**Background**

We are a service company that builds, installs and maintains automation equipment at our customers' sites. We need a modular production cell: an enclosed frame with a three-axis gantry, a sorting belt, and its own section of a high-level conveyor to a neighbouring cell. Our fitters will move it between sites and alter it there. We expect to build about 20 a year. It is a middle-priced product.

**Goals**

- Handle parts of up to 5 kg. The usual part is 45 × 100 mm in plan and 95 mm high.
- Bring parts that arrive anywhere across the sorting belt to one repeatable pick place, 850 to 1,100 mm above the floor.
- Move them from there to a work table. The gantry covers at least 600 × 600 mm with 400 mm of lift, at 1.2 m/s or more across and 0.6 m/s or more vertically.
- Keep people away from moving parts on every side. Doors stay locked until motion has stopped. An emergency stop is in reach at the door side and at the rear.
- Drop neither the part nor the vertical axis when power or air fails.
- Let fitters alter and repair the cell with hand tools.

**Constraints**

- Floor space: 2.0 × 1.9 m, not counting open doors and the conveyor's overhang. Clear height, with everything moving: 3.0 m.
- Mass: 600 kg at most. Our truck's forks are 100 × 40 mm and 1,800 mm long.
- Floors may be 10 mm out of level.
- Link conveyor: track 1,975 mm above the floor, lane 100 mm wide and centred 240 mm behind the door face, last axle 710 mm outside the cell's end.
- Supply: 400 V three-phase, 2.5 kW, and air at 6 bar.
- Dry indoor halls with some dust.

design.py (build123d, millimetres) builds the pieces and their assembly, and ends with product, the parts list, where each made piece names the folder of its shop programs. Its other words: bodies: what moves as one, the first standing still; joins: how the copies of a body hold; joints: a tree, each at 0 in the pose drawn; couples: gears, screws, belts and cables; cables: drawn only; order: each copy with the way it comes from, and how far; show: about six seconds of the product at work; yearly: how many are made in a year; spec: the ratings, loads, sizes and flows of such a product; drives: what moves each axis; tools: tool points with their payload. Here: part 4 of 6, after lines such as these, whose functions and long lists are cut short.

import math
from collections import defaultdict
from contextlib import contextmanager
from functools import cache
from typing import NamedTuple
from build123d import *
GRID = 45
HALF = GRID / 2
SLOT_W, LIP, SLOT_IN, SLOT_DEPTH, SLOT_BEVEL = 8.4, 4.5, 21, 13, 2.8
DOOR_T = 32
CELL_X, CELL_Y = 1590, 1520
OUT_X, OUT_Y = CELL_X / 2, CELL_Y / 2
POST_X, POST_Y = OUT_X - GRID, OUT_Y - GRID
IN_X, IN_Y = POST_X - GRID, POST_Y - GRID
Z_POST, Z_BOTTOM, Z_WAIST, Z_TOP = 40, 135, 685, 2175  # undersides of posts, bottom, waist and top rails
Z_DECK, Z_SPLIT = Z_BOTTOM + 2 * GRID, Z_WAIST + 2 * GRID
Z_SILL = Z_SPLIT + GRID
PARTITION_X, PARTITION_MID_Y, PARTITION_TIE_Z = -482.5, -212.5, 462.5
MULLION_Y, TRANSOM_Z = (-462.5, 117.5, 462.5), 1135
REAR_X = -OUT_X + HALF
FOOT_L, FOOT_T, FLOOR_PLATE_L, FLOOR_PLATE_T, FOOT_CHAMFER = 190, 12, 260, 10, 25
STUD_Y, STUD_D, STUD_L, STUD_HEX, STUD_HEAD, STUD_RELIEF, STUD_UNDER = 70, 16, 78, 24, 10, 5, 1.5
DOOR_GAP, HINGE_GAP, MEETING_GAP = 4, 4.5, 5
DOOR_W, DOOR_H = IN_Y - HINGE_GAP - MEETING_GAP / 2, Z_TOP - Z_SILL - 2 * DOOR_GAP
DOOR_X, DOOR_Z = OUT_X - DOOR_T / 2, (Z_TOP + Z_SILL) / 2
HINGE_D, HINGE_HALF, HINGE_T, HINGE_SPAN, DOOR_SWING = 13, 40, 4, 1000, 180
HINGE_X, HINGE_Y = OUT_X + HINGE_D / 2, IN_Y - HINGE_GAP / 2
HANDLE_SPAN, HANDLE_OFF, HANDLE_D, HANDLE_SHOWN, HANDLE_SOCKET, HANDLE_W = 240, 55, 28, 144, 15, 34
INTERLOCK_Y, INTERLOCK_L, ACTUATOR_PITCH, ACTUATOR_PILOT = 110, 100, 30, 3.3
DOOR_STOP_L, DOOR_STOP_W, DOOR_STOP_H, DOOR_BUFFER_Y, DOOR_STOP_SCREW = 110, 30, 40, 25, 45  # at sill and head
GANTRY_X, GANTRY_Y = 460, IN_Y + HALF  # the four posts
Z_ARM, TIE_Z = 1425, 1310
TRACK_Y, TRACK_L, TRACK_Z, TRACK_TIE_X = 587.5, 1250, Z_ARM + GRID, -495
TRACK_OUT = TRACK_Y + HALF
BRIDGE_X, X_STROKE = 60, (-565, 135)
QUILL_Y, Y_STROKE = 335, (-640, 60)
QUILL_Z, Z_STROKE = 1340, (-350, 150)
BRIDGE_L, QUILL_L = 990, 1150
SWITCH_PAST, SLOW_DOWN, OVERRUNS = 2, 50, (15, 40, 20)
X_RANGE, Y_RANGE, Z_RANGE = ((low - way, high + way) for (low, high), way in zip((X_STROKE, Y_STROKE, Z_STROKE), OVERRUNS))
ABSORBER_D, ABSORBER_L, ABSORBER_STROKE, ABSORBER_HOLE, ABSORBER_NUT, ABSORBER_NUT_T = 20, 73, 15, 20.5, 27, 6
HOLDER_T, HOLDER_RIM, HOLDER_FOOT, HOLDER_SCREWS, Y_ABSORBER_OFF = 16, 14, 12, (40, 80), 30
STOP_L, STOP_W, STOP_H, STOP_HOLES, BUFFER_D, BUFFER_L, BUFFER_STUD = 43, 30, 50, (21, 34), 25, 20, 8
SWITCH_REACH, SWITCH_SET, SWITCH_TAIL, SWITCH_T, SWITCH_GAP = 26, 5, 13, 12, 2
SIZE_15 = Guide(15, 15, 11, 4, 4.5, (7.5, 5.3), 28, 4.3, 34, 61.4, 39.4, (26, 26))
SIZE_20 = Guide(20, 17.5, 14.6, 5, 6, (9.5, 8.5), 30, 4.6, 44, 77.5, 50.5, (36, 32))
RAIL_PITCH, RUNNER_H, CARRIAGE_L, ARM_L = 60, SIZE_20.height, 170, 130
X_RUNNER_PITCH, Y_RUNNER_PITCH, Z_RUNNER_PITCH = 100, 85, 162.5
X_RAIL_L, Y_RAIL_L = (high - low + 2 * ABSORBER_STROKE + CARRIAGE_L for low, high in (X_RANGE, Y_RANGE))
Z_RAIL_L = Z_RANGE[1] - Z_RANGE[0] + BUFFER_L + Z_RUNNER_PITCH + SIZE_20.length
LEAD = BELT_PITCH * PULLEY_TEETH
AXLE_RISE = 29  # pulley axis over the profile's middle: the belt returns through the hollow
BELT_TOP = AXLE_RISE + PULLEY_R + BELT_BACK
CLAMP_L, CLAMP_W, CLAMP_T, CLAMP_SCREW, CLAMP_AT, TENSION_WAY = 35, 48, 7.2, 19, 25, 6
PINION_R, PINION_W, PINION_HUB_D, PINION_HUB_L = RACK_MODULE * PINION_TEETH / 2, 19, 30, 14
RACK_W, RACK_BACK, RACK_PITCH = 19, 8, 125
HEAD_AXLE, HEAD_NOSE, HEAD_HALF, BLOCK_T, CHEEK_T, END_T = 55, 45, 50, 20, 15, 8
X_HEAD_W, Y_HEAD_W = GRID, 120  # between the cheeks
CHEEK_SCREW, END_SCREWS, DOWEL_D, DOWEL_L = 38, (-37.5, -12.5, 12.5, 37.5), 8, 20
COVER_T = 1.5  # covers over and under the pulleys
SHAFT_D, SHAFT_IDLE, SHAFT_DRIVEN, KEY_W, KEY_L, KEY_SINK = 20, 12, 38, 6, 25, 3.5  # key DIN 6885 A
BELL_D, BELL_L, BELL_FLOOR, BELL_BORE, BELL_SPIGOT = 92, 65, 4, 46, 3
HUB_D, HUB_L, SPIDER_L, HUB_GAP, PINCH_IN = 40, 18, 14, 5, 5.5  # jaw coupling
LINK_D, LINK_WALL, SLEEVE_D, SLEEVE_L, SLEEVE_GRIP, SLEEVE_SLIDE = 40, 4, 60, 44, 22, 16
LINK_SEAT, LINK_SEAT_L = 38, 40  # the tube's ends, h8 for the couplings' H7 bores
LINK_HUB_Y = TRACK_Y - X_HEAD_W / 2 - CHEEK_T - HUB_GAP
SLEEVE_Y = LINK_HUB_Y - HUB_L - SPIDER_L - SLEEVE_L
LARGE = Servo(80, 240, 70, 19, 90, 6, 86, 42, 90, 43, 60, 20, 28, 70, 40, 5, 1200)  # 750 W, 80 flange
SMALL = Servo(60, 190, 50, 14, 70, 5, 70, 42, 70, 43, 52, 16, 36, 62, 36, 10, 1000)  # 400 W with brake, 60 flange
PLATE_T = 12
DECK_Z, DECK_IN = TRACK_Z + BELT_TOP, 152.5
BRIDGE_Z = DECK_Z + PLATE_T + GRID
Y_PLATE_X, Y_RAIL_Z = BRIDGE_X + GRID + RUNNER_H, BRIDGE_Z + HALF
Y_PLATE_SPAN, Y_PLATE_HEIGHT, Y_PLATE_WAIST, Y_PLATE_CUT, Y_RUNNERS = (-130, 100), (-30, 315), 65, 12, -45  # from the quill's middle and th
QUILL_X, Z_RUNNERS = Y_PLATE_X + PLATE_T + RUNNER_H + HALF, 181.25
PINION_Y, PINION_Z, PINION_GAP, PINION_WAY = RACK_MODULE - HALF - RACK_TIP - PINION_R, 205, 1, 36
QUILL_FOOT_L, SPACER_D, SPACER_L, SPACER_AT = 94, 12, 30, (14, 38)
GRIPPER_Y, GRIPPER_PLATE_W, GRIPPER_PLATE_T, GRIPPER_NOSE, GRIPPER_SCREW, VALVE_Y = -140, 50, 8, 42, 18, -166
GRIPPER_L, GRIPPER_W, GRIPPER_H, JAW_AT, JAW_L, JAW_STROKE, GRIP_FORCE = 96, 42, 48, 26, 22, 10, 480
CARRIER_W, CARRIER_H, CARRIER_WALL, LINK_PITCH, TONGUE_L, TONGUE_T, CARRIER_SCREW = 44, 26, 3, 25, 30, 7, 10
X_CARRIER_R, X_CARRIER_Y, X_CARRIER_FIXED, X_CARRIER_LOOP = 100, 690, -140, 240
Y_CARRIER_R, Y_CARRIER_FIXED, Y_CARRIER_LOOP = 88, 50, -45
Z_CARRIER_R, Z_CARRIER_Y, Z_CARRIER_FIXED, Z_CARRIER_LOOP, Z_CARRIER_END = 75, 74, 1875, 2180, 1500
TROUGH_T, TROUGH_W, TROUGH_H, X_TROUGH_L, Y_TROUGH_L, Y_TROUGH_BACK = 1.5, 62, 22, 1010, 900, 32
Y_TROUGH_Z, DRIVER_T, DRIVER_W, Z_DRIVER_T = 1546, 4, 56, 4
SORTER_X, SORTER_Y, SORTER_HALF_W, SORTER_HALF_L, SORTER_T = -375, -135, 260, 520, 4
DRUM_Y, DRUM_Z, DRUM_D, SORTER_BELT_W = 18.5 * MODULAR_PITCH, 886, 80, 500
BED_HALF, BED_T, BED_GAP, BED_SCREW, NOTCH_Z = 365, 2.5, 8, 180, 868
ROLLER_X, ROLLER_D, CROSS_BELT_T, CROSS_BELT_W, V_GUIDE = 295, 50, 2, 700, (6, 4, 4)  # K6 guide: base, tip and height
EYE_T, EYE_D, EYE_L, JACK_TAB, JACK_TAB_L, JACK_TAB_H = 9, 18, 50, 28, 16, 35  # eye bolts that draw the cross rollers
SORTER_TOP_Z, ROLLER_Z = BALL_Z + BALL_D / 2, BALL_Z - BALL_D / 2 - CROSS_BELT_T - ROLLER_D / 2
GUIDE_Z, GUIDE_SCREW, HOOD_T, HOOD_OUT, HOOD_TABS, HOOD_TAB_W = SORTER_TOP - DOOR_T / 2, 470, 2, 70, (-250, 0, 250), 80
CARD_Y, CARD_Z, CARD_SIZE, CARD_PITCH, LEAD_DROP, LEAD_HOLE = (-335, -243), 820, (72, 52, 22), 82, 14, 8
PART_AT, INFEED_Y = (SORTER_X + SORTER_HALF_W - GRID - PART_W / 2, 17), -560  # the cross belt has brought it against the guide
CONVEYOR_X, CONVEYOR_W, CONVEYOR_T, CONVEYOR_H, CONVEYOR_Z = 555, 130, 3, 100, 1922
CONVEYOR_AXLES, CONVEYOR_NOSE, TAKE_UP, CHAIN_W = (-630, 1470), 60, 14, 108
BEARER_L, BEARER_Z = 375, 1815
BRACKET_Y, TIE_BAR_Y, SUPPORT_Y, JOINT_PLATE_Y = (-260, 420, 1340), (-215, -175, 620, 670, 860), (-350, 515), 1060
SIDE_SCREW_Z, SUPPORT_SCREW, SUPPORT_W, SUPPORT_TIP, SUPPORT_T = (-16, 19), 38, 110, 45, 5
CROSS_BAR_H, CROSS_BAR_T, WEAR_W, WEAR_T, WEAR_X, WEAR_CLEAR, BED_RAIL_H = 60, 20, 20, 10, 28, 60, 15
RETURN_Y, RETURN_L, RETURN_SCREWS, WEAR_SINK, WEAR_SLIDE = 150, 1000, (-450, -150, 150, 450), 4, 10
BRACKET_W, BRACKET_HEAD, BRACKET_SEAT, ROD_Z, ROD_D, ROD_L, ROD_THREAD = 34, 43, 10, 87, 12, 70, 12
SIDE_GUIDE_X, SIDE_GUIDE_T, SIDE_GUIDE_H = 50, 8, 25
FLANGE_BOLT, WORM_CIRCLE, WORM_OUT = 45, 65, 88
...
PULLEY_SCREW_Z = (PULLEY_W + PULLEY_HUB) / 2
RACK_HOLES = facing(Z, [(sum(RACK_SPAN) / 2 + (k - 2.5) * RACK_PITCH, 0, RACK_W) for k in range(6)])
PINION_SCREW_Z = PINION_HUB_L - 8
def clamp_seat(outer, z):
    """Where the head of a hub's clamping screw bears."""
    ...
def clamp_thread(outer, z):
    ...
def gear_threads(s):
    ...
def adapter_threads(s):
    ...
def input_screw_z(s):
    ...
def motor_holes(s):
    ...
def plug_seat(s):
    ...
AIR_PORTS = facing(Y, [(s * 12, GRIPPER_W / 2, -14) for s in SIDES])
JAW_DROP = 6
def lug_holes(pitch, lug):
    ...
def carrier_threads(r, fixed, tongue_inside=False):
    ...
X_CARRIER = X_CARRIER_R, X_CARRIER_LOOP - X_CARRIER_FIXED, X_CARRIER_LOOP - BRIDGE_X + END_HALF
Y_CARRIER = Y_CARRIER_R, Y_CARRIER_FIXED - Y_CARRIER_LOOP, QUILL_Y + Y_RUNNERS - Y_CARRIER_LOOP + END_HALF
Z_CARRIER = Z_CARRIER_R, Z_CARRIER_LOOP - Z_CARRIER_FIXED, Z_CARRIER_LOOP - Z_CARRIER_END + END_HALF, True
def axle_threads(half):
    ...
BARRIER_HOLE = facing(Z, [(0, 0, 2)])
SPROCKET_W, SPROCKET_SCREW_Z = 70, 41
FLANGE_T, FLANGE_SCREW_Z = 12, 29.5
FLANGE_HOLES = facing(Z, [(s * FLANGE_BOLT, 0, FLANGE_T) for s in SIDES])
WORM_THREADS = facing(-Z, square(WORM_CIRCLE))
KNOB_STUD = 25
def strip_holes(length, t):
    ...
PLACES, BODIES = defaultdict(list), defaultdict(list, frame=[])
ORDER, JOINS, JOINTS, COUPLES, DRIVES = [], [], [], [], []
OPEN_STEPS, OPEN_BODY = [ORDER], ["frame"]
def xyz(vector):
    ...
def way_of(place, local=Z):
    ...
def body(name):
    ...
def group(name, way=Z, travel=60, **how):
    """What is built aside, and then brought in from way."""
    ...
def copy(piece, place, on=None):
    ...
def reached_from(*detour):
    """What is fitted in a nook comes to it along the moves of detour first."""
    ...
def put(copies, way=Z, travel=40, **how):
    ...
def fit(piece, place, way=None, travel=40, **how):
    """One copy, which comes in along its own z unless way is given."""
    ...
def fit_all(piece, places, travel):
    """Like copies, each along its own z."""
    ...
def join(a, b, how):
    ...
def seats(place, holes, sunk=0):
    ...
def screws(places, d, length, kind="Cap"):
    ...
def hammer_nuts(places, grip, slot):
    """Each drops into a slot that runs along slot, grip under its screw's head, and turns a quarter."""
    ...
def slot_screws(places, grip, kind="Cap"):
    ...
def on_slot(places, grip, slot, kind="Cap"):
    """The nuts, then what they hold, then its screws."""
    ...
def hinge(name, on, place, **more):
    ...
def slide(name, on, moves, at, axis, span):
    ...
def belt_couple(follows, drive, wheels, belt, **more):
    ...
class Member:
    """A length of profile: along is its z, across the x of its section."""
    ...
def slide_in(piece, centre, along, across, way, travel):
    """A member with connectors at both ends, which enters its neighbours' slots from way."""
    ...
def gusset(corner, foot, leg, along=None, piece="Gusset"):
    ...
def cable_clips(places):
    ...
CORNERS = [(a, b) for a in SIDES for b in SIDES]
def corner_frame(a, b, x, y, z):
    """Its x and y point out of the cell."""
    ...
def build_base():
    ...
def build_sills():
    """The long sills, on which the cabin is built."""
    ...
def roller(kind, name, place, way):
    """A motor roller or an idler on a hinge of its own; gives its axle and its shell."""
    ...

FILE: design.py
def build_sorter():
    middle = Pos(SORTER_X, SORTER_Y, 0)
    bed = middle * Pos(0, 0, ROLLER_Z)
    pans = {s: bed * Rot(0, 0, 90 - 90 * s) for s in SIDES}
    sides = {s: middle * frame((s * SORTER_HALF_W, 0, Z_SPLIT), Z, s * X) for s in SIDES}
    with on_slot([seat for side in sides.values() for seat in seats(side, SORTER_FEET)], SORTER_T, Y), group("sorter", Z, 260):
        fit("Sorter side", sides[-1])
        for s, pan in pans.items():
            with group("sorter tie", s * Y):
                Member("Sorter tie", (SORTER_X, SORTER_Y + s * (BED_HALF + HALF), ROLLER_Z), X, Y)
                hammer_nuts(seats(pan, BED_HOLES), BED_T, X)
        fit("Sorter side", sides[1], X)
        screws([seat for side in sides.values() for seat in seats(side, SORTER_TIE_HOLES)], 8, 25, "Core")
        with group("slider bed", Z, 120):
            fit("Slider bed", pans[1])
            fit_all("Sleeve", [seat * Rot(180, 0, 0) for seat in seats(pans[1], SEAM_HOLES, BED_T)], 10)
            fit("Slider bed", pans[-1], -Y)
            screws(seats(pans[1], SEAM_HOLES), 8, 25, "Button")
            fit_all("Locking nut M8", seats(pans[-1], SEAM_HOLES), 15)
        for pan in pans.values():
            slot_screws(seats(pan, BED_HOLES), BED_T, "Button")
        cross = [roller(kind, name, bed * frame((s * ROLLER_X, 0, 0), Y, X), s * X) for s, kind, name in ((1, "Motor roller", "cross belt"), (-1, "Idler roller", "cross idler"))]
        for pan in pans.values():
            fit_all("Eye bolt", [seat * Rot(0, 0, 90 - 90 * s) for s, seat in zip(SIDES, seats(pan, ROLLER_HOLES))], 25)
            screws(seats(pan, ROLLER_HOLES, -EYE_T), 8, 25, "Button")
            fit_all("Washer M8", seats(pan, JACK_SEATS), 25)
            fit_all("Locking nut M8", seats(pan, JACK_SEATS, -WASHER_T), 25)
        belt_couple("cross idler", "cross belt", [cross[1][1], cross[0][1]], fit("Cross belt", bed * frame((0, 0, 0), -Y, X), in_place="opened"))
        drums = [roller(kind, name, middle * frame((0, s * DRUM_Y, DRUM_Z), X, Y), s * Y) for s, kind, name in ((-1, "Drum motor", "ball belt"), (1, "Idler drum", "ball idler"))]
        fit_all("Washer M8", [seat for side in sides.values() for seat in seats(side, DRUM_HOLES)], 10)
        screws([seat for side in sides.values() for seat in seats(side, DRUM_HOLES, -WASHER_T)], 8, 20)
        belt = fit("Ball belt", middle * frame((0, 0, DRUM_Z), X, Y), in_place="opened")
        belt_couple("ball idler", "ball belt", [drums[1][1], drums[0][1]], belt)
        with group("sorter guides"):
            Member("Sorter fence", (SORTER_X, SORTER_Y + GUIDE_SCREW, GUIDE_Z), X, Y).lock(Y)
            for s in SIDES:
                Member("Sorter guide", (SORTER_X + s * (SORTER_HALF_W - HALF), SORTER_Y, GUIDE_Z), Y, X, -Y, 100).cap("End cap 45x32")
                hammer_nuts(seats(sides[s], GUIDE_HOLES + INFEED_HOLE * (s > 0)), SORTER_T, Y)
        for side in sides.values():
            slot_screws(seats(side, GUIDE_HOLES), SORTER_T)
            hood = side * Pos(0, 0, GUIDE_Z - Z_SPLIT)
            with on_slot(seats(hood, HOOD_HOLES), HOOD_T, Y, "Button"):
                fit("Sorter hood", hood, way_of(hood, X), 80)
        for y in CARD_Y:
            card = sides[1] * frame((SORTER_T, y, CARD_Z - Z_SPLIT), X, Y)
            fit("Roller card", card)
            screws(seats(card, lug_holes(CARD_PITCH, 4)), 4, 8)
        hammer_nuts(seats(BARRIERS[0], BARRIER_HOLE), 2, Y)
        for barrier, grip in zip(BARRIERS, (2, 2 + SORTER_T)):
            fit("Light barrier", barrier)
            slot_screws(seats(barrier, BARRIER_HOLE), grip, "Button")
    DRIVES.append({"joint": "ball belt", "by": drums[0], "rated": 3, "peak": 6, "speed": 520})
    DRIVES.append({"joint": "cross belt", "by": cross[0], "rated": 2, "peak": 4, "speed": 880})
    return belt


BARRIERS = [frame((SORTER_X + SORTER_HALF_W + x, y, GUIDE_Z), X, Y) for x, y in ((0, PART_AT[1]), (SORTER_T, INFEED_Y))]  # at the pick, and where parts come in


# ---- Gantry: guides, heads and drives


def z_stop(rail, s):
    """A block with a rubber buffer, screwed to the nut strip beyond one end of the Z rail."""
    place = rail * frame((Z_STOPS[s > 0], 0, 0), Z, s * X)
    with group("stop", way_of(rail), 40):
        fit("Stop block", place)
        fit("Buffer", seats(place, BUFFER_SEAT)[0], travel=12)
    screws(seats(place, STOP_SCREWS, COUNTERBORE[6][1]), 6, 55)


def shock_absorber(seat, out, grip):
    """Between two nuts in a wall of thickness grip; its body stands out of the wall's face, seat."""
    with group("absorber", way_of(seat), ABSORBER_L):
        fit("Shock absorber", seat * Pos(0, 0, out))
        fit("Absorber nut", seat, travel=out + ABSORBER_STROKE + 2)
    fit("Absorber nut", seat * Pos(0, 0, -grip) * Rot(180, 0, 0), travel=ABSORBER_L - out - grip + 2)


def ball_rail(prefix, g, rail, length, travel):
    """A rail with its nut strip, which enters the slot from the rail's +x end."""
    fit(f"{prefix}nut strip".capitalize(), rail * Pos(0, 0, -LIP), way_of(rail, X), travel)
    fit(f"{prefix}ball rail".capitalize(), rail)
    screws(seats(rail, rail_holes(length, g.rail_h), g.sink[1]), g.screw, 20)


def runner_blocks(piece, carriage, pitch, moves, travel):
    with body(moves):
        for s in SIDES:
            fit(piece, carriage * Pos(s * pitch / 2, 0), way_of(carriage, X), travel)


def limit_switch(foot, reach):
    """Its screw stands at foot, and its face reach from there; gives the end of its lead."""
    place = foot * Pos(reach - SWITCH_REACH, 0)
    fit("Limit switch", place, travel=20)
    return (place * Pos(-SWITCH_TAIL, 0, SWITCH_T / 2)).position


def limit_switches(rail, g, pitch, stroke, ahead=0):
    """In the slot under a horizontal rail, looking up at the runner blocks' steel."""
    tails = []
    for s in SIDES:
        foot = frame((rail * Pos(s * ((stroke[1] - stroke[0] + pitch + g.steel) / 2 + SWITCH_PAST - ahead), 0)).position - Z * GRID, way_of(rail), Z)
        with on_slot([foot * Pos(0, 0, SWITCH_T)], SWITCH_T, way_of(rail, X)):
            tails.append(limit_switch(foot, GRID - g.width / 2 - SWITCH_GAP))
    return tails


SWITCHES = {}


def pinch(place, outer, z):
    screws(seats(place, clamp_seat(outer, z)), 5, 16)


def servo(size, s, place, axis, host, wheel):
    """Gearbox and motor on the gearbox's mounting face; gives the output shaft, which turns with wheel."""
    rotor, motor = f"{axis} rotor", place * Pos(0, 0, s.gear_l + s.adapter_l)
    output, sun = copy(f"{size} gear output", place, wheel), copy(f"{size} gear input", place, rotor)
    put([copy(f"{size} gear housing", place), copy(f"{size} gear adapter", place), output, sun], way_of(place))
    parts = [copy(f"{size} motor case", motor), copy(f"{size} motor rotor", motor, rotor)]
    put(parts, way_of(place))
    screws(seats(motor, motor_holes(s)), s.screw, 25)
    with body(rotor):
        pinch(place, s.hub, input_screw_z(s))
    join(sun, parts[1], "clamp")
    fit("Motor plug", seats(motor, plug_seat(s))[0], travel=12)
    hinge(rotor, host, place)
    COUPLES.append({"follows": rotor, "drive": wheel, "ratio": s.ratio, "between": [sun, output], "unit": True})
    DRIVES.append({"joint": axis, "by": parts, "rated": 450, "peak": s.peak, "speed": 3000 / 60 / s.ratio * LEAD, "brake": s is SMALL})
    return output


class Head:
    """A pulley head on a profile's end, which looks along place's x; inner is the side that is closed first."""

    def __init__(self, axis, place, inner, turns, piece, absorber_side=0):
        self.axis, self.place, self.turns, self.host, self.absorber_side = axis, place, turns, OPEN_BODY[-1], absorber_side
        self.width, cores = (X_HEAD_W, X_CORES) if axis == "X" else (Y_HEAD_W, Y_CORES)
        self.shaft = frame((place * Pos(HEAD_AXLE, 0, AXLE_RISE)).position, inner, way_of(place, X))
        self.sides = {s: self.shaft * frame((0, 0, s * self.width / 2), s * Z, X) for s in SIDES}
        self.outside = self.shaft * Pos(0, 0, self.width / 2 + CHEEK_T)
        with group("head block", way_of(place, X)):
            name = fit(piece, place)
            for s in SIDES:
                join(fit("Dowel", place * frame((BLOCK_T / 2, s * (self.width - DOWEL_L) / 2, AXLE_RISE), s * Y, X), travel=12), name, "press")
        screws(seats(place, core_holes(cores), COUNTERBORE[8][1]), 8, 35, "Core")
        self.cheek(1)

    def cheek(self, s, holder=False):
        place = self.sides[s]
        fit("Cheek", place, travel=20)
        if holder:
            foot = place * Pos(CHEEK_DOWEL, 0, CHEEK_T)
            with group("rear holder", way_of(foot), 20):
                fit("Rear holder", foot)
                shock_absorber(foot * frame((-HOLDER_T / 2, 0, ABSORBER_OUT - CHEEK_T), -X, Y), X_ENDS[0] + (TRACK_L + BLOCK_T - HOLDER_T) / 2, HOLDER_T)
            screws(seats(foot, REAR_HOLDER_HOLES), 6, 60)
        else:
            screws(seats(place, CHEEK_HOLES, COUNTERBORE[6][1]), 6, 20)

    def close(self, kind, holder=False):
        """The shaft with its pulley and with both bearings pressed on, the second cheek, the covers and the end plate."""
        if self.absorber_side:
            shock_absorber(self.place * absorber_seat(self.absorber_side), (BRIDGE_L - Y_RAIL_L + CARRIAGE_L - ARM_L) / 2, BLOCK_T)
        with body(self.turns), group("pulley shaft", -way_of(self.shaft), self.width + SHAFT_DRIVEN + 5):
            self.axle = fit(f"{self.axis} {kind} shaft", self.shaft)
            self.pulley = keyed("Pulley", self.shaft, -1, self.width / 2 + 40, PULLEY_SCREW_Z)
            for place in self.sides.values():
                rings = [copy("Bearing outer", place, self.host), copy("Bearing inner", place)]
                put(rings, way_of(place), SHAFT_DRIVEN + 2)
                join(rings[1], self.axle, "press")
        self.cheek(-1, holder)
        end = self.place * frame((HEAD_AXLE + HEAD_NOSE, 0, AXLE_RISE), X, Y)
        for cover in (end, end * Rot(0, 0, 180)):
            fit(f"{self.axis} head cover", cover, way_of(cover, Y), HEAD_HALF + 5)
        plate = end * Pos(0, 0, COVER_T)
        fit(f"{self.axis} end plate", plate, travel=10)
        screws(seats(plate, end_holes(self.width)), 5, 20)

    def drive(self, holder=False):
        """Servo, coupling and bell outside the inner cheek."""
        axis, bell = self.axis.lower(), frame(self.outside.position, way_of(self.outside), Z)
        near, far = bell * Pos(0, 0, HUB_GAP), bell * Pos(0, 0, HUB_GAP + 2 * HUB_L + SPIDER_L) * Rot(180, 0, 0)
        with group("drive", way_of(bell)):
            output = servo("Large", LARGE, bell * Pos(0, 0, BELL_L), axis, self.host, self.turns)
            with body(self.turns):
                hubs = [copy("Coupling hub 15", near), copy("Coupling hub 20", far)]
                put([*hubs, copy("Coupling spider", near * Pos(0, 0, HUB_L))], -way_of(bell))
                pinch(far, HUB_D, HUB_L / 2)
            fit("Bell", bell, -way_of(bell), BELL_L + 5)
        screws(seats(bell * Pos(0, 0, -CHEEK_T), BELL_HOLES), 6, 90)
        self.close("drive", holder)
        with body(self.turns):
            fit("Cap screw M5x16", seats(near, clamp_seat(HUB_D, HUB_L / 2))[0], travel=BELL_D / 2 + 16)
        join(hubs[0], self.axle, "clamp")
        join(hubs[1], output, "clamp")


def key(shaft):
    fit("Key", shaft * frame((SHAFT_D / 2 - KEY_SINK, 0, 0), X, Z), travel=8)


def keyed(piece, shaft, side, travel, screw_z):
    key(shaft)
    wheel = fit(piece, shaft, side * way_of(shaft), travel)
    screws(seats(shaft, set_screw_seat(SHAFT_D, screw_z)), 4, 6, "Set")
    return wheel


def belt_clamps(place):
    """Both ends of a belt, under a plate with tension slots."""
    clamps = [copy("Belt clamp", place * Pos(s * CLAMP_AT, 0)) for s in SIDES]
    put(clamps)
    return clamps[0]


def tensioner(place):
    """Over the plate: the clamps' screws through two blocks, and the screws that draw these together."""
    blocks = [place * frame((s * CLAMP_AT, 0, PLATE_T), Z, s * X) for s in SIDES]
    fit_all("Tension block", blocks, 15)
    screws([seat for at in blocks for seat in seats(at, TENSION_HOLES)], 5, 30, "Hex")  # a spanner reaches them from the side, under the Y heads
    screws([seat for at in blocks for seat in seats(at, DRAW_HOLE)], 5, 60)


def cable_carrier(axis, place, sizes):
    """An energy chain; gives the threads of its fixed end."""
    r, fixed, _, *inside = sizes
    fit(f"{axis} carrier", place, in_place="threaded")
    return seats(place, carrier_threads(r, fixed, *inside))


# ---- Gantry: the axes

X_RAIL_X = BRIDGE_X + sum(X_RANGE) / 2
Y_CARRIAGE = QUILL_Y + Y_RUNNERS
Y_PLATE = frame((Y_PLATE_X, QUILL_Y, Y_RAIL_Z), X, Y)
PINION_SEAT = Y_PLATE * PINION_AT
Z_GEAR = frame(PINION_SEAT.position, -X, Z)
QUILL_END = Pos(QUILL_X, QUILL_Y, QUILL_Z)
GRIPPER_PLATE = QUILL_END * Pos(0, 0, -PLATE_T - SPACER_L - GRIPPER_PLATE_T)
GRIPPER = GRIPPER_PLATE * Pos(0, GRIPPER_Y)
RISER = frame((-GANTRY_X - HALF, IN_Y, RISER_Z), -Y, Z)
X_LOOP = frame((X_CARRIER_LOOP, X_CARRIER_Y, Z_ARM + GRID + TROUGH_T + X_CARRIER_R), -Y, X)
Y_LOOP = frame((Y_CARRIER_X, Y_CARRIER_LOOP, Y_TROUGH_Z + TROUGH_T + Y_CARRIER_R), -X, -Y)
Z_LOOP = frame((Y_PLATE_X + Z_CARRIER_R - CARRIER_H, QUILL_Y + Z_CARRIER_Y, Z_CARRIER_LOOP), Y, Z)


def build_gantry_frame(sills):
    for a, b in CORNERS:
        with group("gantry post", a * X, 320):
            post = Member("Gantry post", (a * GANTRY_X, b * GANTRY_Y, (Z_SILL + Z_ARM) / 2), Z, X)
            if a < 0:
                slide_in("Gantry tie", (-(IN_X + GANTRY_X + GRID) / 2, b * GANTRY_Y, TIE_Z), X, Y, Z, 160)
                gusset((-GANTRY_X - GRID, b * GANTRY_Y, TIE_Z - HALF), -X, -Z, piece="Bright gusset")
            post.lock(X, -Z)
            post.lock(Y, Z)
            arm = Member("Gantry arm", (a * GANTRY_X, b * (POST_Y + TRACK_OUT) / 2, Z_ARM + HALF), Y, X, -b * Y, 60)
            arm.lock(X, -b * Y)
            arm.cap("End cap 45x90", b * Y)
            gusset((a * GANTRY_X + HALF, b * IN_Y, Z_ARM), -b * Y, -Z)
    for a, b in CORNERS:
        for s in SIDES:
            gusset((a * GANTRY_X + s * GRID, b * GANTRY_Y, Z_SILL), s * X, Z, piece="Bright gusset")
    for sill in sills:
        sill.lock(Z)
    for s in SIDES:
        Member("Track", (0, s * TRACK_Y, TRACK_Z), X, Z, X, TRACK_L)
    slide_in("Track tie", (TRACK_TIE_X, 0, TRACK_Z), Y, Z, -X, 220)
    with reached_from(-100 * Y), on_slot(seats(RISER, strip_holes(RISER_L, 2)), 2, Z, "Button"):
        fit("Riser duct", RISER)


def build_x_axis():
    on_track = {s: frame((BRIDGE_X, s * TRACK_OUT, TRACK_Z + HALF), s * Y, -s * X) for s in SIDES}
    rails = {s: Pos(X_RAIL_X - BRIDGE_X, 0) * on_track[s] for s in SIDES}
    for s in SIDES:
        ball_rail("X ", SIZE_15, rails[s], X_RAIL_L, TRACK_L)
        runner_blocks("X runner block", on_track[s], X_RUNNER_PITCH, "bridge", X_RAIL_L)
        holder = frame((FRONT_HOLDER_X, s * TRACK_OUT, TRACK_Z), s * Y, X)
        with on_slot(seats(holder, FRONT_HOLDER_HOLES), HOLDER_FOOT, X):
            fit("Front holder", holder, travel=20)
        shock_absorber(frame((FRONT_HOLDER_X, s * (TRACK_OUT + ABSORBER_OUT), TRACK_Z + AXLE_RISE), -X, Z), FRONT_HOLDER_X - X_ENDS[1], HOLDER_T)
    SWITCHES["x"], SWITCHES["slow"] = (limit_switches(rails[1], SIZE_15, X_RUNNER_PITCH, X_STROKE, ahead) for ahead in (0, SLOW_DOWN))
    turns = {(-1, -1): "x idler", (-1, 1): "x pulley", (1, -1): "link shaft", (1, 1): "link shaft"}
    heads = {(a, b): Head("X", frame((a * TRACK_L / 2, b * TRACK_Y, TRACK_Z), Z, a * X), -b * Y, turns[a, b], "X head block") for a, b in CORNERS}
    heads[-1, -1].close("idler", holder=True)
    heads[-1, 1].drive(holder=True)
    link = frame((TRACK_L / 2 + HEAD_AXLE, 0, TRACK_Z + AXLE_RISE), Y, -Z)
    hubs = {s: link * frame((0, 0, s * LINK_HUB_Y), -s * Z, X) for s in SIDES}
    sleeves = {s: hubs[s] * Pos(0, 0, LINK_HUB_Y - SLEEVE_Y) * Rot(180, 0, 0) for s in SIDES}
    # A jaw coupling at each end takes up what the two heads are out of line
    with body("link shaft"), group("link shaft", Z, 100):
        link_tube = fit("Link shaft", link)
        couplings = {s: [copy("Link hub", hubs[s]), copy("Link sleeve", sleeves[s]), copy("Link spider", hubs[s] * Pos(0, 0, HUB_L))] for s in SIDES}
        for s in SIDES:
            put(couplings[s], s * Y)
    for s in SIDES:
        heads[1, s].close("drive")
        with body("link shaft"):
            pinch(hubs[s], HUB_D, HUB_L / 2)
            pinch(sleeves[s], SLEEVE_D, SLEEVE_GRIP / 2)
        join(couplings[s][0], heads[1, s].axle, "clamp")
        join(couplings[s][1], link_tube, "clamp")
    for name, place in (("x pulley", heads[-1, 1].shaft), ("link shaft", link), ("x idler", heads[-1, -1].shaft)):
        hinge(name, "frame", place)
    belts, clamps, driver = {}, {}, Pos(BRIDGE_X, X_DRIVER_Y, X_DRIVER_Z)
    for s in SIDES:
        side, deck = on_track[s] * Pos(0, 0, SIZE_15.height), frame((BRIDGE_X, s * TRACK_Y, DECK_Z), Z, s * X)
        with body("bridge"):
            clamps[s] = belt_clamps(deck)
        belts[s] = fit("X belt", frame((0, s * TRACK_Y, TRACK_Z + AXLE_RISE), -Y, X), in_place="threaded")
        with body("bridge"):
            fit("X side plate", side, travel=10)
            screws(seats(side, SIDE_RUNNER_HOLES), SIZE_15.screw, 16)
            fit("X deck", deck)
            tensioner(deck)
            screws(seats(side, SIDE_DECK_HOLES[::3] if s > 0 else SIDE_DECK_HOLES), 6, 25)
    slide("x", "frame", "bridge", on_track[1].position, X, X_RANGE)
    belt_couple("x pulley", "x", [heads[-1, 1].pulley, clamps[1]], belts[1], ratio=-360 / LEAD)
    belt_couple("link shaft", "x pulley", [heads[1, 1].pulley, heads[-1, 1].pulley], belts[1])
    belt_couple("x idler", "link shaft", [heads[-1, -1].pulley, heads[1, -1].pulley], belts[-1])
    with body("bridge"):
        fit("X driver", driver, Y)
        screws(seats(driver, X_DRIVER_HOLES), 6, 25)
    tray = Pos(0, X_CARRIER_Y, Z_ARM + GRID)
    with on_slot(seats(tray, X_TROUGH_HOLES), TROUGH_T, Y, "Button"):
        fit("X trough", tray, Y, 80)
    with body("bridge"):
        carrier_end(driver, X_CARRIER_Y - X_DRIVER_Y)
    screws(seats(Location(), cable_carrier("X", X_LOOP, X_CARRIER), -TROUGH_T), 5, 8, "Button")


def carrier_end(driver, reach):
    fit("Carrier end", driver * Pos(0, reach, -TONGUE_T), -Z)
    screws(seats(driver, shelf_holes(reach)), 5, 10, "Button")


def build_bridge():
    carriage, tray = frame((BRIDGE_X + GRID, Y_CARRIAGE, Y_RAIL_Z), X, Y), frame((Y_CARRIER_X, 0, Y_TROUGH_Z), Z, Y)
    feet = [seat for s in SIDES for seat in seats(frame((BRIDGE_X, s * TRACK_Y, DECK_Z), Z, s * X), DECK_HOLES)]
    with body("bridge"):
        with group("bridge", Z, 200):
            Member("Bridge", (BRIDGE_X, 0, BRIDGE_Z), Y, X)
            rail = Pos(0, -Y_CARRIAGE) * carriage
            ball_rail("", SIZE_20, rail, Y_RAIL_L, BRIDGE_L)
            runner_blocks("Runner block", carriage, Y_RUNNER_PITCH, "carriage", Y_RAIL_L)
            SWITCHES["y"] = limit_switches(rail, SIZE_20, Y_RUNNER_PITCH, Y_STROKE)
            heads = {s: Head("Y", frame((BRIDGE_X, s * BRIDGE_L / 2, BRIDGE_Z), Z, s * Y), X, turns, piece, -s) for s, turns, piece in ((-1, "y pulley", "Y head block"), (1, "y idler", "Y idler block"))}
            heads[-1].drive()
            heads[1].close("idler")
            with on_slot(seats(tray, Y_TROUGH_HOLES), TROUGH_T, Y, "Button"):
                fit("Y trough", tray, -X)
            hammer_nuts(feet, PLATE_T, Y)
        with reached_from(-200 * Z):
            slot_screws(feet, PLATE_T)
        arm = frame((BRIDGE_X, Y_CARRIAGE, BRIDGE_Z + BELT_TOP), Z, Y)
        with body("carriage"):
            clamp = belt_clamps(arm)
        belt = fit("Y belt", frame((BRIDGE_X, 0, BRIDGE_Z + AXLE_RISE), X, Y), in_place="threaded")
    slide("y", "bridge", "carriage", carriage.position, Y, Y_RANGE)
    for head in heads.values():
        hinge(head.turns, "bridge", head.shaft)
    belt_couple("y pulley", "y", [heads[-1].pulley, clamp], belt, ratio=-360 / LEAD)
    belt_couple("y idler", "y pulley", [heads[1].pulley, heads[-1].pulley], belt)
    return arm


def build_z_drive():
    """Servo and gearbox on the Y plate's back; gives the pinion."""
    with group("drive", -X, 100):
        servo("Small", SMALL, Z_GEAR, "z", "carriage", "z pinion")
    screws(seats(Y_PLATE, Z_GEAR_HOLES), SMALL.screw, 20)
    wheel, housing = Z_GEAR * Pos(0, 0, PINION_GAP + PINION_W - PLATE_T - RUNNER_H), PINION_SEAT * Pos(0, 0, PLATE_T)
    with body("z pinion"):
        pinion = fit("Pinion", wheel, X)
        screws(seats(wheel, set_screw_seat(SMALL.gear_shaft, PINION_SCREW_Z)), 4, 6, "Set")
    hinge("z pinion", "carriage", wheel)
    fit("Pinion housing", housing)
    SWITCHES["z"] = [limit_switch(foot, SWITCH_REACH - SWITCH_SET) for foot in seats(housing, HOUSING_HOLES)]
    screws(seats(housing, HOUSING_HOLES, -SWITCH_T), 6, 35)
    return pinion


def build_carriage(arm):
    driver = frame((Y_PLATE_X, Y_CARRIAGE, Y_RAIL_Z + Y_DRIVER_Z), Z, Y)
    with body("carriage"):
        with group("y plate", Z, 120):
            fit("Y plate", Y_PLATE)
            fit("Y belt arm", arm, -X)
            screws(seats(Y_PLATE, ARM_HOLES, COUNTERBORE[6][1]), 6, 16)
        screws(seats(Y_PLATE, Y_RUNNER_HOLES, COUNTERBORE[5][1]), 5, 12)
        tensioner(arm)
        fit("Y driver", driver, -X)
        screws(seats(driver, Y_DRIVER_LEG), 5, 12)
        carrier_end(driver, Y_PLATE_X - Y_CARRIER_X)
        pinion = build_z_drive()
    with body("bridge"):
        screws(seats(Location(), cable_carrier("Y", Y_LOOP, Y_CARRIER), -TROUGH_T), 5, 8, "Button")
    return pinion


def build_quill(pinion):
    rail = frame((QUILL_X - HALF, QUILL_Y + HALF, Y_RAIL_Z + Z_RAIL_AT), -X, Z)
    mesh = frame((QUILL_X - HALF, QUILL_Y - HALF, Y_RAIL_Z + PINION_Z), -X, Z)
    driver = frame((QUILL_X + HALF, QUILL_Y + HALF, Z_CARRIER_END), X, Y)
    with body("quill"):
        # It comes from the front with the runner blocks on its rail, and the rack slips sideways into the pinion
        with group("quill", X, 100):
            quill = Member("Quill", (QUILL_X, QUILL_Y, QUILL_Z + QUILL_L / 2), Z, Y)
            ball_rail("Z ", SIZE_20, rail, Z_RAIL_L, QUILL_L)
            runner_blocks("Runner block", Pos(0, 0, Z_RUNNERS - Z_RAIL_AT) * rail, Z_RUNNER_PITCH, "carriage", Z_RAIL_L)
            # The play of the rack's screws in the slot sets the backlash
            with on_slot(seats(mesh, RACK_HOLES, COUNTERBORE[6][1]), RACK_W - COUNTERBORE[6][1], Z):
                rack = fit("Rack", mesh)
            for s in SIDES:
                z_stop(rail, s)
            quill.cap("End cap 45x90", Z)
        with body("carriage"):
            screws(seats(Y_PLATE, Z_RUNNER_HOLES, COUNTERBORE[5][1]), 5, 12)
        with on_slot(seats(driver, Z_DRIVER_HOLES), Z_DRIVER_T, Z, "Button"), group("z driver", X):
            fit("Z driver", driver)
            fit("Carrier end", driver * frame((Z_CARRIER_Y - HALF, 0, Z_DRIVER_T + TONGUE_T), -Z, Y), X)
            screws(seats(driver, Z_DRIVER_END), 5, 10)
        fit("Quill foot", QUILL_END, -Z)
        screws(seats(QUILL_END, QUILL_CORE_HOLES, COUNTERBORE[8][1]), 8, 25, "Core")
        put([copy("Spacer", GRIPPER_PLATE * Pos(x, y, GRIPPER_PLATE_T)) for x, y in SPACERS], -Z)
        with group("gripper", -Z):
            build_gripper()
        screws(seats(GRIPPER_PLATE, SPACER_HOLES), 5, 45)
    with body("carriage"):
        cable_carrier("Z", Z_LOOP, Z_CARRIER)
        screws(seats(Y_PLATE, Z_CARRIER_HOLES, COUNTERBORE[5][1]), 5, 12)
    # The full stroke is for the table; over the sorter the control stops the fingertips short of the belt
    slide("z", "carriage", "quill", rail.position, Z, Z_RANGE)
    COUPLES.append({"follows": "z pinion", "drive": "z", "ratio": -math.degrees(1 / PINION_R), "between": [pinion, rack]})

def build_gripper():
    valve = GRIPPER_PLATE * Pos(0, VALVE_Y, GRIPPER_PLATE_T)
    fit("Gripper plate", GRIPPER_PLATE)
    places = {name: GRIPPER * frame((s * JAW_AT, 0, -GRIPPER_H), Z, s * X) for s, name in ((1, "jaw"), (-1, "second jaw"))}
    case, jaws = copy("Gripper body", GRIPPER), [copy("Gripper jaw", place, name) for name, place in places.items()]
    put([case, *jaws], -Z)
    screws(seats(GRIPPER_PLATE, GRIPPER_HOLES), 5, 16)
    fit_all("Air elbow", seats(GRIPPER, AIR_PORTS), 8)
    fit("Gripper valve", valve)
    screws(seats(valve, lug_holes(2 * VALVE_SCREW, 4)), 4, 10)
    for name, place in places.items():
        with body(name):
            finger = place * Pos(0, 0, -JAW_DROP)
            piece = fit("Finger", finger, -Z)
            screws(seats(finger, FINGER_HOLES), 4, 10)
            join(fit("Grip pad", finger, -way_of(place, X), 10), piece, "glue")
        slide(name, "quill", name, place.position, -way_of(place, X), (0, JAW_STROKE))
    COUPLES.append({"follows": "second jaw", "drive": "jaw", "ratio": 1, "between": jaws[::-1], "unit": True})
    DRIVES.append({"joint": "jaw", "by": [case, jaws[0]], "rated": GRIP_FORCE, "peak": GRIP_FORCE, "speed": 100})


# ---- Link conveyor

ON_SIDE = {s: frame((CONVEYOR_X + s * CONVEYOR_W / 2, 0, CONVEYOR_Z), s * X, s * Y) for s in SIDES}


def on_side(s, y):
    return Pos(0, y) * ON_SIDE[s]


def conveyor_side(s):
    """A side plate with its bearings and outer plates; gives the worm gear motor's parts, if it has them."""
    worm = None
    fit("Conveyor side", frame((CONVEYOR_X + s * (CONVEYOR_W - CONVEYOR_T) / 2 - CONVEYOR_T / 2, 0, CONVEYOR_Z), X, Y))
    for y, turns in zip(CONVEYOR_AXLES, ("conveyor", "conveyor idler")):
        place = on_side(s, y)
        inside = place * Pos(0, 0, -CONVEYOR_T)
        if (s, turns) == (-1, "conveyor"):
            worm = [copy("Worm motor", place), copy("Worm wheel", place, turns)]
            put(worm, s * X)
            screws(seats(inside, WORM_THREADS), 6, 12, "Button")
        else:
            put([copy("Flange housing", place), copy("Flange insert", place, turns)], s * X)
            screws(seats(inside, facing(-Z, [(a * FLANGE_BOLT, 0, 0) for a in SIDES])), 10, 30, "Button")
            fit_all("Locking nut M10", seats(place, FLANGE_HOLES), 20)
    for piece, y in (*(("Support plate", y) for y in SUPPORT_Y), ("Joint plate", JOINT_PLATE_Y)):
        fit(piece, on_side(s, y))
        screws(seats(on_side(s, y), PLATE_HOLES), 6, 16, "Button")
        fit_all("Locking nut M6", [seat * Rot(180, 0, 0) for seat in seats(on_side(s, y), PLATE_HOLES, SUPPORT_T + CONVEYOR_T)], 12)
    return worm


def bar_screws(s):
    screws([on_side(s, y) * Pos(0, z) for y in TIE_BAR_Y for z in SIDE_SCREW_Z], 6, 16, "Button")
    for y in BRACKET_Y:
        fit("Guide bracket", on_side(s, y))
        fit_all("Washer", seats(on_side(s, y), BRACKET_HOLES), BRACKET_OUT)
        screws(seats(on_side(s, y), BRACKET_HOLES, -WASHER_T), 6, 25)


def build_conveyor():
    middle = Pos(CONVEYOR_X, 0, CONVEYOR_Z)
    shafts = {turns: middle * frame((0, y, 0), X, -Y) for y, turns in zip(CONVEYOR_AXLES, ("conveyor", "conveyor idler"))}
    worm, sprockets = conveyor_side(-1), []
    put([copy("Cross bar", middle * Pos(0, y)) for y in BRACKET_Y + TIE_BAR_Y], X)
    bar_screws(-1)
    for (turns, shaft), piece in zip(shafts.items(), ("Conveyor drive shaft", "Conveyor idler shaft")):
        with body(turns), group("sprocket shaft", X, 120):
            fit(piece, shaft)
            sprockets.append(keyed("Sprocket", shaft, 1, 160, SPROCKET_SCREW_Z))
            if turns == "conveyor":
                key(shaft * Pos(0, 0, DRIVE_KEY_Z))
        hinge(turns, "frame", shaft)
    with group("conveyor side", X):
        conveyor_side(1)
    bar_screws(1)
    for s, y, turns in ((1, CONVEYOR_AXLES[0], "conveyor"), *((s, CONVEYOR_AXLES[1], "conveyor idler") for s in SIDES)):
        with body(turns):
            screws(seats(on_side(s, y), set_screw_seat(SHAFT_D, FLANGE_SCREW_Z)), 4, 6, "Set")
    for s in SIDES:
        strip = middle * frame((s * WEAR_X, WEAR_Y, BAR_TOP), Z, Y)
        fit("Bed rail", strip)
        fit("Wear strip", strip)
        screws(seats(strip, WEAR_HOLES, WEAR_SINK), 5, 30, "Button")
    chain = fit("Conveyor chain", middle * frame((0, sum(CONVEYOR_AXLES) / 2, 0), X, Y), in_place="opened")
    belt_couple("conveyor idler", "conveyor", sprockets[::-1], chain)
    DRIVES.append({"joint": "conveyor", "by": worm, "rated": 18, "peak": 30, "speed": 420})
    rails = {s: middle * frame((s * SIDE_GUIDE_X, 0, ROD_Z), s * Z, s * X) for s in SIDES}
    for s, rail in rails.items():
        with group("side guide", -s * X, ROD_L):
            fit("Side guide", rail)
            fit_all("Guide rod", [on_side(s, y) * Pos(0, ROD_Z, SIDE_GUIDE_X + SIDE_GUIDE_T - CONVEYOR_W / 2) for y in BRACKET_Y], 10)
            screws(seats(rail, SIDE_GUIDE_HOLES), 5, 16, "Countersunk")
        for y in BRACKET_Y:
            with group("knob", Z, 20):
                fit("Star knob", on_side(s, y) * frame((0, ROD_Z + ROD_D / 2 + KNOB_STUD, BRACKET_HEAD), Y, X))
                fit("Lock nut M8", on_side(s, y) * KNOB_THREAD[0], -Z, KNOB_STUD)
    for rail in rails.values():
        put([copy("End stop", rail * Pos(0, y)) for y in END_STOP_Y], Z, 60)
        screws(seats(rail, END_STOP_HOLES), 5, 20, "Button")


def hang_conveyor():
    with group("conveyor frame", Z, 460):
        with group("conveyor beams"):
            bearer = Member("Bearer", (IN_X - BEARER_L / 2, -GANTRY_Y, BEARER_Z), X, Z)
            for s in (1, -1):
                slide_in("Cross beam", (CONVEYOR_X + s * (CONVEYOR_W / 2 - HALF), 0, BEARER_Z), Y, Z, -X, 320)
            bearers = {-1: bearer, 1: Member("Bearer", (IN_X - BEARER_L / 2, GANTRY_Y, BEARER_Z), X, Z, X, 320)}
        for s, bearer in bearers.items():
            slide_in("Hanger", (IN_X - BEARER_L + HALF, s * GANTRY_Y, (Z_TOP + BEARER_Z + GRID) / 2), Z, -s * X, -X, 60)
            bearer.lock(Z, X)
            bearer.cap("End cap 45x90", -X)
            strip = frame((CONVEYOR_X + s * (CONVEYOR_W / 2 - HALF), RETURN_Y, BEARER_Z + GRID), Z, Y)
            with on_slot(seats(strip, RETURN_HOLES, WEAR_SINK), WEAR_T - WEAR_SINK, Y, "Button"):
                fit("Return strip", strip)
        with on_slot([seat for s in SIDES for y in SUPPORT_Y for seat in seats(on_side(s, y), SUPPORT_HOLES)], SUPPORT_T, Y, "Button"), group("conveyor", Z, 160):
            build_conveyor()


# ---- Cabin and doors
# The cell stands as unfinished: roof, end walls, and the base's floor and rear bay need covers before anyone works beside it.

Z_CABIN = (Z_SILL + Z_TOP) / 2
REAR_BAYS = {"Narrow pane": (-IN_Y, MULLION_Y[0] - HALF), "Middle pane": (MULLION_Y[0] + HALF, MULLION_Y[1] - HALF),
             "Wide pane": (MULLION_Y[1] + HALF, MULLION_Y[2] - HALF), "Rear panel": (MULLION_Y[2] + HALF, IN_Y)}
REAR_PANES = {piece: frame((REAR_X, sum(span) / 2, Z_TOP - OPENINGS[piece][1] / 2), X, Y) for piece, span in REAR_BAYS.items()}
LOW_PANES = {piece: frame((REAR_X, sum(REAR_BAYS[bay]) / 2, Z_SILL + OPENINGS[piece][1] / 2), X, Y) for piece, bay in (("Low narrow pane", "Narrow pane"), ("Low wide pane", "Wide pane"))}
# The end covers stop at the partition, and leave main switch, supply socket and fan free
BASE_COVERS = [("Front cover", FRONT_COVER_L, Pos(POST_X, 0, CONTROL_Z) * Rot(0, 0, 180)),
               *(("End cover", END_COVER_L, Pos((IN_X + PARTITION_X) / 2, s * POST_Y, CONTROL_Z) * Rot(0, 0, -90 * s)) for s in SIDES)]
FIELD_MODULE = REAR_PANES["Rear panel"] * Pos(0, TERMINAL_Z - Z_CABIN, PANE_FACE)
STOP_STATION = frame((-OUT_X, MULLION_Y[0], STOP_BUTTON_Z), -X, Z)
DOOR_STATION = Pos(IN_X, OUT_Y, STATION_Z)


def gasket(piece, place):
    fit(f"{piece} gasket", place, in_place="threaded")


def door_stop(z, way):
    place = frame((IN_X + HALF, 0, z), way, X)
    with on_slot(seats(place, DOOR_STOP_HOLES, COUNTERBORE[6][1]), DOOR_STOP_H - COUNTERBORE[6][1], Y), group("door stop", -X):
        fit("Door stop", place)
        fit_all("Buffer", seats(place, DOOR_BUFFERS), 12)


def build_door_station():
    """Emergency stop and reset, beside the far door."""
    with on_slot(seats(DOOR_STATION, STATION_FEET), STATION_T, Z, "Button"), group("door station", -X):
        fit("Station bracket", DOOR_STATION)
        for kind, box in zip(("Reset", "Stop"), seats(DOOR_STATION, STATION_BOXES)):
            put([copy(f"{kind} box", box), copy(f"{kind} button", box)], X)
            screws(seats(box, lug_holes(STOP_PITCH, 4)), 6, 16)
            fit_all("Locking nut M6", [seat * Rot(180, 0, 0) for seat in seats(box, lug_holes(STOP_PITCH, -STATION_T))], 12)


def build_door(hand):
    """The leaf that lies toward hand * y from its pins."""
    name, side = ("near door", "right") if hand > 0 else ("far door", "left")
    y, reach = -hand * (MEETING_GAP + DOOR_W) / 2, DOOR_W / 2 - HALF
    pins = [Pos(HINGE_X, -hand * HINGE_Y, DOOR_Z + s * HINGE_SPAN / 2) for s in SIDES]
    for pin in pins:
        with on_slot(seats(pin, leaf_holes(False, hand)), HINGE_T, Z, "Countersunk"):
            fit(f"Hinge pin {side}", pin, hand * Y)
    swing = {"at": xyz(pins[0].position), "axis": xyz(-hand * Z), "angle": 90}
    with body(name), group("door", turn=swing, path=[[0, 0, 30], [100, 0, 0]]):
        sheet = frame((DOOR_X, y, DOOR_Z), -X, -Y)
        fit("Door pane", sheet)
        stiles = [Member(piece, (DOOR_X, y + s * reach, DOOR_Z), Z, Y, s * Y) for piece, s in (("Hinge stile", -hand), ("Meeting stile", hand))]
        for stile in stiles:
            stile.lock(Y)
        Member("Door rail", (DOOR_X, y, DOOR_Z - DOOR_H / 2 + HALF), Y, Z, Y, DOOR_W + 10)
        head = Member("Door head", (DOOR_X, y, DOOR_Z + DOOR_H / 2 - HALF), -hand * Y, hand * Z, Y, DOOR_W + 10)
        gasket("Door pane", sheet)
        for pin in pins:
            with on_slot(seats(pin, leaf_holes(True, hand)), HINGE_T, Z, "Countersunk"):
                fit(f"Hinge socket {side}", pin, -hand * Y)
        with group("handle", X):
            fit("Handle tube", Pos(OUT_X + HANDLE_OFF, y + hand * reach, DOOR_Z))
            for s in SIDES:
                fit("Handle end", frame((OUT_X, y + hand * reach, DOOR_Z + s * HANDLE_SPAN / 2), -s * Z, X), s * Z)
        fit_all("Wide washer", seats(stiles[1].place, HANDLE_HOLES), 10)
        fit_all("Handle screw", seats(stiles[1].place, HANDLE_HOLES, -WASHER_T), 54)
        actuator = head.place * frame((0, DOOR_T / 2, ACTUATOR_AT), Y, Z)
        fit("Actuator", actuator)
        fit_all("Tapping screw", seats(actuator, ACTUATOR_SCREWS), 28)
    hinge(name, "frame", frame(pins[0].position, -hand * Z, X), range=[0, DOOR_SWING], holds_by="hand", lifts_off=True)


def build_cabin():
    sills = [Member("Sill short", (s * POST_X, 0, Z_SPLIT + HALF), Y, s * X) for s in SIDES]
    mullions = []
    for y in MULLION_Y:
        with group("mullion", Y, OUT_Y - y):
            mullions.append(Member("Mullion", (REAR_X, y, Z_CABIN), Z, X))
            mullions[-1].lock(Y, -Z)
    for sill in sills:
        sill.lock(Z)
    for a, b in CORNERS:
        fit("Cabin post", corner_frame(a, b, POST_X, POST_Y, (Z_SPLIT + Z_TOP) / 2), travel=Z_ARM - Z_SPLIT)
    cable_clips(frame((-IN_X - HALF, IN_Y, z), -Y, Z) for z in (1100, 1650, 2050))
    cable_clips(frame((IN_X + HALF, IN_Y, z), -Y, Z) for z in (1400, 2050))
    for b in SIDES:
        for z, leg in ((Z_SILL, Z), (TIE_Z - HALF, -Z)):
            with reached_from(20 * (leg + X), 100 * b * Y):
                gusset((-IN_X, b * GANTRY_Y, z), X, leg, piece="Bright gusset")
    door_stop(Z_SILL, Z)
    build_door_station()
    for piece, place in LOW_PANES.items():
        fit(piece, place, Z, Z_TOP - Z_SILL + 30)
    for piece, bay in (("Transom short", "Narrow pane"), ("Transom long", "Wide pane")):
        slide_in(piece, (REAR_X, sum(REAR_BAYS[bay]) / 2, TRANSOM_Z), Y, Z, Z, Z_TOP - TRANSOM_Z + 2 * GRID)
    for piece, place in REAR_PANES.items():
        fit(piece, place, Z, OPENINGS[piece][1] + 30)
    for mullion in mullions:
        mullion.lock(Y, Z)
    with reached_from(-100 * Y):
        fit("Field module", FIELD_MODULE)
    screws(seats(REAR_PANES["Rear panel"], TERMINAL_HOLES), 5, 12, "Button")
    hang_conveyor()
    for hand in SIDES:
        build_door(hand)
    for s in SIDES:
        Member("Top rail long", (0, s * POST_Y, Z_TOP + GRID), s * X, s * Y, -X, 420)
    Member("Top rail short", (-POST_X, 0, Z_TOP + GRID), Y, -X, Y, CELL_Y)
    Member("Top rail short", (POST_X, 0, Z_TOP + GRID), -Y, X, Z, 150)
    with reached_from(-100 * X):
        for s in SIDES:
            interlock = frame((IN_X + HALF, s * INTERLOCK_Y, Z_TOP), -Z, Y)
            with on_slot(seats(interlock, INTERLOCK_HOLES), 20, Y):
                fit("Interlock", interlock, -X)
        door_stop(Z_TOP, -Z)
    for a, b in CORNERS:
        corner = corner_frame(a, b, IN_X, IN_Y, Z_TOP)
        fit("Corner bracket", corner, Z, 100)
        screws([seat for holes in CORNER_HOLES for seat in seats(corner, holes)], 8, 25, "Core")
    with reached_from(-100 * Y):
        cable_clips(frame((x, IN_Y, Z_TOP + HALF), -Y, X) for x in (-500, 0, 500))
    with reached_from(-100 * X):
        cable_clips(frame((IN_X, y, Z_TOP + HALF), -X, -Y) for y in (450, 0, -400))
    for piece, place in {**REAR_PANES, **LOW_PANES}.items():
        gasket(piece, place)
    with on_slot(seats(STOP_STATION, lug_holes(STOP_PITCH, 4)), 4, Z):
        put([copy("Stop box", STOP_STATION), copy("Stop button", STOP_STATION)], -X)
    for piece, length, place in BASE_COVERS:
        with on_slot(seats(place, cover_holes(length)), AIR_T, way_of(place, Y), "Button"):
            fit(piece, place, -way_of(place, X), 60)


build_base()
SILLS = build_sills()
BALL_BELT = build_sorter()
build_gantry_frame(SILLS)
build_x_axis()
build_quill(build_carriage(build_bridge()))
build_cabin()
join(fit("Work piece", Pos(*PART_AT, SORTER_TOP_Z)), BALL_BELT, "rests")


# ======================================================================== The pieces


def folder(piece):
    return piece.lower().replace(" ", "_")


def made(material, finish, *pieces):
    return {piece: {"folder": folder(piece), "material": material, "finish": finish} for piece in pieces}


def bought(name, material, finish, grams, threads=None, **more):
    return {"bought": name, "material": material, "finish": finish, "grams": grams, **({"threads": threads} if threads else {}), **more}


def stud(d, length, pitch=None, top=0):
    return [{"male": True, "d": d, "pitch": pitch or PITCH[d], "from": [0, 0, top], "to": [0, 0, -length]}]


MADE = {
    **made("aluminium 6063-T6", "aluminium", *PROFILES, "Handle tube", "Link shaft"),
    **made("aluminium 6061-T6", "aluminium", "Stop block", "X head block", "Y head block", "Cheek", "X end plate", "Y end plate", "Bell", "Belt clamp", "X side plate", "X deck",
           "Y plate", "Y belt arm", "Pinion housing", "Quill foot", "Spacer", "Gripper plate", "Finger", "Cross bar", "Tension block", "Y idler block", "Rear holder", "Front holder",
           "Door stop", "Bed rail"),
    **made("aluminium 5052-H32", "aluminium", "Splice plate", "X trough", "Y trough", "X driver", "Y driver", "Z driver", "Sorter side", "Air panel",
           "X head cover", "Y head cover", "Station bracket", "Front cover", "End cover"),
    **made("aluminium 5052-H32", "dark grey paint", "Floor pan"),
    **made("mild steel S235", "zinc steel", "Foot plate", "Floor plate", "Fork loop", "X nut strip", "Nut strip", "Z nut strip", "Control plate"),
    **made("free-cutting steel 11SMnPb30", "zinc steel", "Levelling stud"),
    **made("mild steel S235", "black paint", "Corner bracket", "Support plate", "Joint plate"),
    **made("steel C45", "steel", "X drive shaft", "X idler shaft", "Y drive shaft", "Y idler shaft"),
    **made("stainless steel 303", "stainless steel", "Conveyor drive shaft", "Conveyor idler shaft", "Guide rod"),
    **made("stainless steel 304", "stainless steel", "Slider bed", "Sorter hood", "Conveyor side", "Side guide"),
    **made("PC", "clear", "Door pane", "Narrow pane", "Middle pane", "Wide pane", "Low narrow pane", "Low wide pane"),
    **made("PVC", "light grey plastic", "Rear panel"),
    **made("HDPE", "white plastic", "Wear strip", "Return strip"),
    **made("PA12", "black plastic", "Handle end"),
    **made("acetal (POM)", "black plastic", "Guide bracket", "Nest", "End stop"),
    **made("FR4", "green plastic", "Sensor board"),
}
MADE["Levelling stud"]["threads"] = [{"male": True, "d": STUD_D, "pitch": PITCH[STUD_D], "from": [0, 0, 0], "to": [0, 0, STUD_L - STUD_HEAD - STUD_RELIEF]}]
MADE["Foot plate"]["threads"] = listed(STUD_HOLES, STUD_D, FOOT_T)

STANDARDS = {"Cap": "ISO4762", "Button": "ISO7380", "Countersunk": "ISO10642", "Set": "ISO4026", "Hex": "ISO4017"}
STEEL, BRIGHT, BLACK, GREY = ("steel C45", "steel"), ("aluminium 6061-T6", "aluminium"), ("PA6", "black plastic"), ("PC-ABS V0", "grey plastic")
RUBBER, ZINC, BLUE = ("rubber", "black rubber"), ("mild steel S235", "zinc steel"), ("acetal (POM)", "#1d4c9c plastic")


def servo_pieces(size, s, gearbox, motor, grams):
    plug = listed(plug_seat(s), 16, 10)
    return {f"{size} gear housing": bought(gearbox, "steel C45", "blackened steel", grams[0], listed(gear_threads(s), s.screw, 12)),
            f"{size} gear adapter": bought(gearbox, *BRIGHT, grams[1], listed(adapter_threads(s), s.screw, 14)),
            f"{size} gear output": bought(gearbox, *STEEL, grams[2]),
            f"{size} gear input": bought(gearbox, *STEEL, grams[3], clamp_thread(s.hub, input_screw_z(s))),
            f"{size} motor case": bought(motor, "aluminium A380", "#8d9094 paint", grams[4], plug),
            f"{size} motor rotor": bought(motor, *STEEL, grams[5])}


def roller_pieces(kind, name, half, grams):
    return {f"{kind} axle": bought(name, *STEEL, grams[0], listed(axle_threads(half), 8, 20)), f"{kind} shell": bought(name, *ZINC, grams[1])}


COUPLING, LINK_COUPLING = (f"jaw coupling 40 with clamping hubs, bores 15 and {d}, 17 N m" for d in (LARGE.gear_shaft, LINK_SEAT))
GRIPPER_NAME = f"parallel gripper, air cylinder 32 with rack and pinion, 6 bar, {GRIP_FORCE} N, 2 x 10 stroke, two position switches"
FLANGE_UNIT, WORM = "two-bolt flange bearing unit, 20 bore", "worm gear motor 400 V 0.18 kW, 20:1, hollow shaft 20"
STOP_NAME, RESET_NAME = "emergency stop station 24 V, two break contacts", "push button station 24 V, blue reset button, one make contact"
CABINET_NAME = f"control cabinet {CABINET_L} x {CABINET_H} x {CABINET_D}, IP54, with earthed door, key lock, outlet filter and gland plates"
MAIN_SWITCH = "main switch 400 V 25 A, three poles, for a wall, with padlock handle"
FINE = 1.5  # pitch of the glands and shock absorbers


def belt_length(profile):
    """Round both pulleys, less the gap between the clamps."""
    return 2 * (profile + 2 * HEAD_AXLE) + LEAD - (2 * CLAMP_AT - CLAMP_L)


def fine(threads):
    return [{**thread, "pitch": FINE} for thread in threads]


BOUGHT = {
    **{piece: {"bought": f"{STANDARDS[piece.split()[0]]} {piece.split()[-1]}"} for piece in PLACES if piece.split()[0] in STANDARDS and " screw M" in piece},
    **{f"Core screw M8x{length}": bought(f"self-forming core screw M8 x {length}", *ZINC, 6 + 0.32 * length, stud(8, length, -PITCH[8])) for length in (25, 35)},
    "Handle screw": bought("thread-forming screw for plastics 6 x 50, button head", *ZINC, 10, stud(6, 50, -2.2)),
    "Washer": {"bought": "ISO7089 M6"},
    "Washer M8": {"bought": "ISO7089 M8"},
    "Wide washer": bought("wide washer ISO 7093, 6.4 x 18 x 1.6", *ZINC, 2.8),
    "Tapping screw": {"bought": "TAPPING 4.2x25"},
    **{f"Locking nut M{d}": {"bought": f"ISO10511 M{d}"} for d in (4, 6, 8, 10)},
    **{f"Lock nut M{d}": {"bought": f"ISO4035 M{d}"} for d in (8, 16)},
    "Sleeve": bought(f"spacer sleeve 16 x 8.4 x {BED_GAP}", *ZINC, 9),
    "Eye bolt": bought(f"eye bolt DIN 444 B, M8 x {EYE_L}", *ZINC, 28, listed([frame((EYE_L, 0, EYE_T / 2), X, Y)], 8, EYE_L - EYE_D, male=True)),
    "Dowel": {"bought": f"ISO2338 {DOWEL_D}x{DOWEL_L}"},
    "Bearing outer": {"bought": "BEARING 6002"},
    "Bearing inner": {"bought": "BEARING 6002"},
    "Key": bought("parallel key DIN 6885 A 6 x 6 x 25", *STEEL, 7),
    "Connector": bought("profile connector M8: self-forming screw, cross piece and two clamping set screws", *ZINC, 35, stud(8, CONNECTOR_SHANK, -PITCH[8])),
    "Hammer nut": bought("hammer nut for slot 8, M6, steel", *ZINC, 4.6, listed([Pos(0, 0, NUT_COLLAR)], 6, NUT_COLLAR + 5)),
    "Gusset": bought("profile gusset 45, die-cast", "aluminium A380", "black paint", 58),
    "Bright gusset": bought("profile gusset 45, die-cast, bare", "aluminium A380", "aluminium", 58),
    "End cap 45": bought("profile end cap 45 x 45", *BLACK, 6),
    "End cap 45x90": bought("profile end cap 45 x 90", *BLACK, 12),
    "End cap 45x32": bought("profile end cap 45 x 32", *BLACK, 5),
    **{f"{piece} gasket": bought(f"glazing strip for slot 8, {2 * (w + h) / 1000:.1f} m", "rubber EPDM", "black rubber", round((w + h) / 8)) for piece, (w, h) in OPENINGS.items()},
    **{f"Hinge {half} {side}": bought(f"lift-off profile hinge {DOOR_SWING} degrees, {side}, {half} half", "zinc", "aluminium", 65) for half in ("pin", "socket") for side in ("left", "right")},
    "Interlock": bought("guard-locking safety interlock 24 V, two channels, locked by spring with 1000 N, with escape release", "PA6", "#e0a800 plastic", 320),
    "Actuator": bought("coded tongue actuator for the interlock", *BLACK, 45),
    "X ball rail": bought(f"ball rail size 15 x {X_RAIL_L}", *STEEL, 1350),
    "Ball rail": bought(f"ball rail size 20 x {Y_RAIL_L}", *STEEL, 2170),
    "Z ball rail": bought(f"ball rail size 20 x {Z_RAIL_L:g}", *STEEL, 1770),
    **{piece: bought(f"runner block size {g.size}, sealed, with grease nipple", *STEEL, grams, listed(runner_threads(g), g.screw, g.screw + 1))
       for piece, g, grams in (("X runner block", SIZE_15, 180), ("Runner block", SIZE_20, 330))},
    "Buffer": bought(f"rubber buffer {BUFFER_D} x {BUFFER_L} with M6 stud", *RUBBER, 18, stud(6, BUFFER_STUD)),
    "Shock absorber": bought(f"hydraulic shock absorber M20 x 1.5, stroke {ABSORBER_STROKE}, 59 J, to 5 m/s", "steel C45", "blackened steel", 150, stud(ABSORBER_D, ABSORBER_L - 1, FINE, -1)),
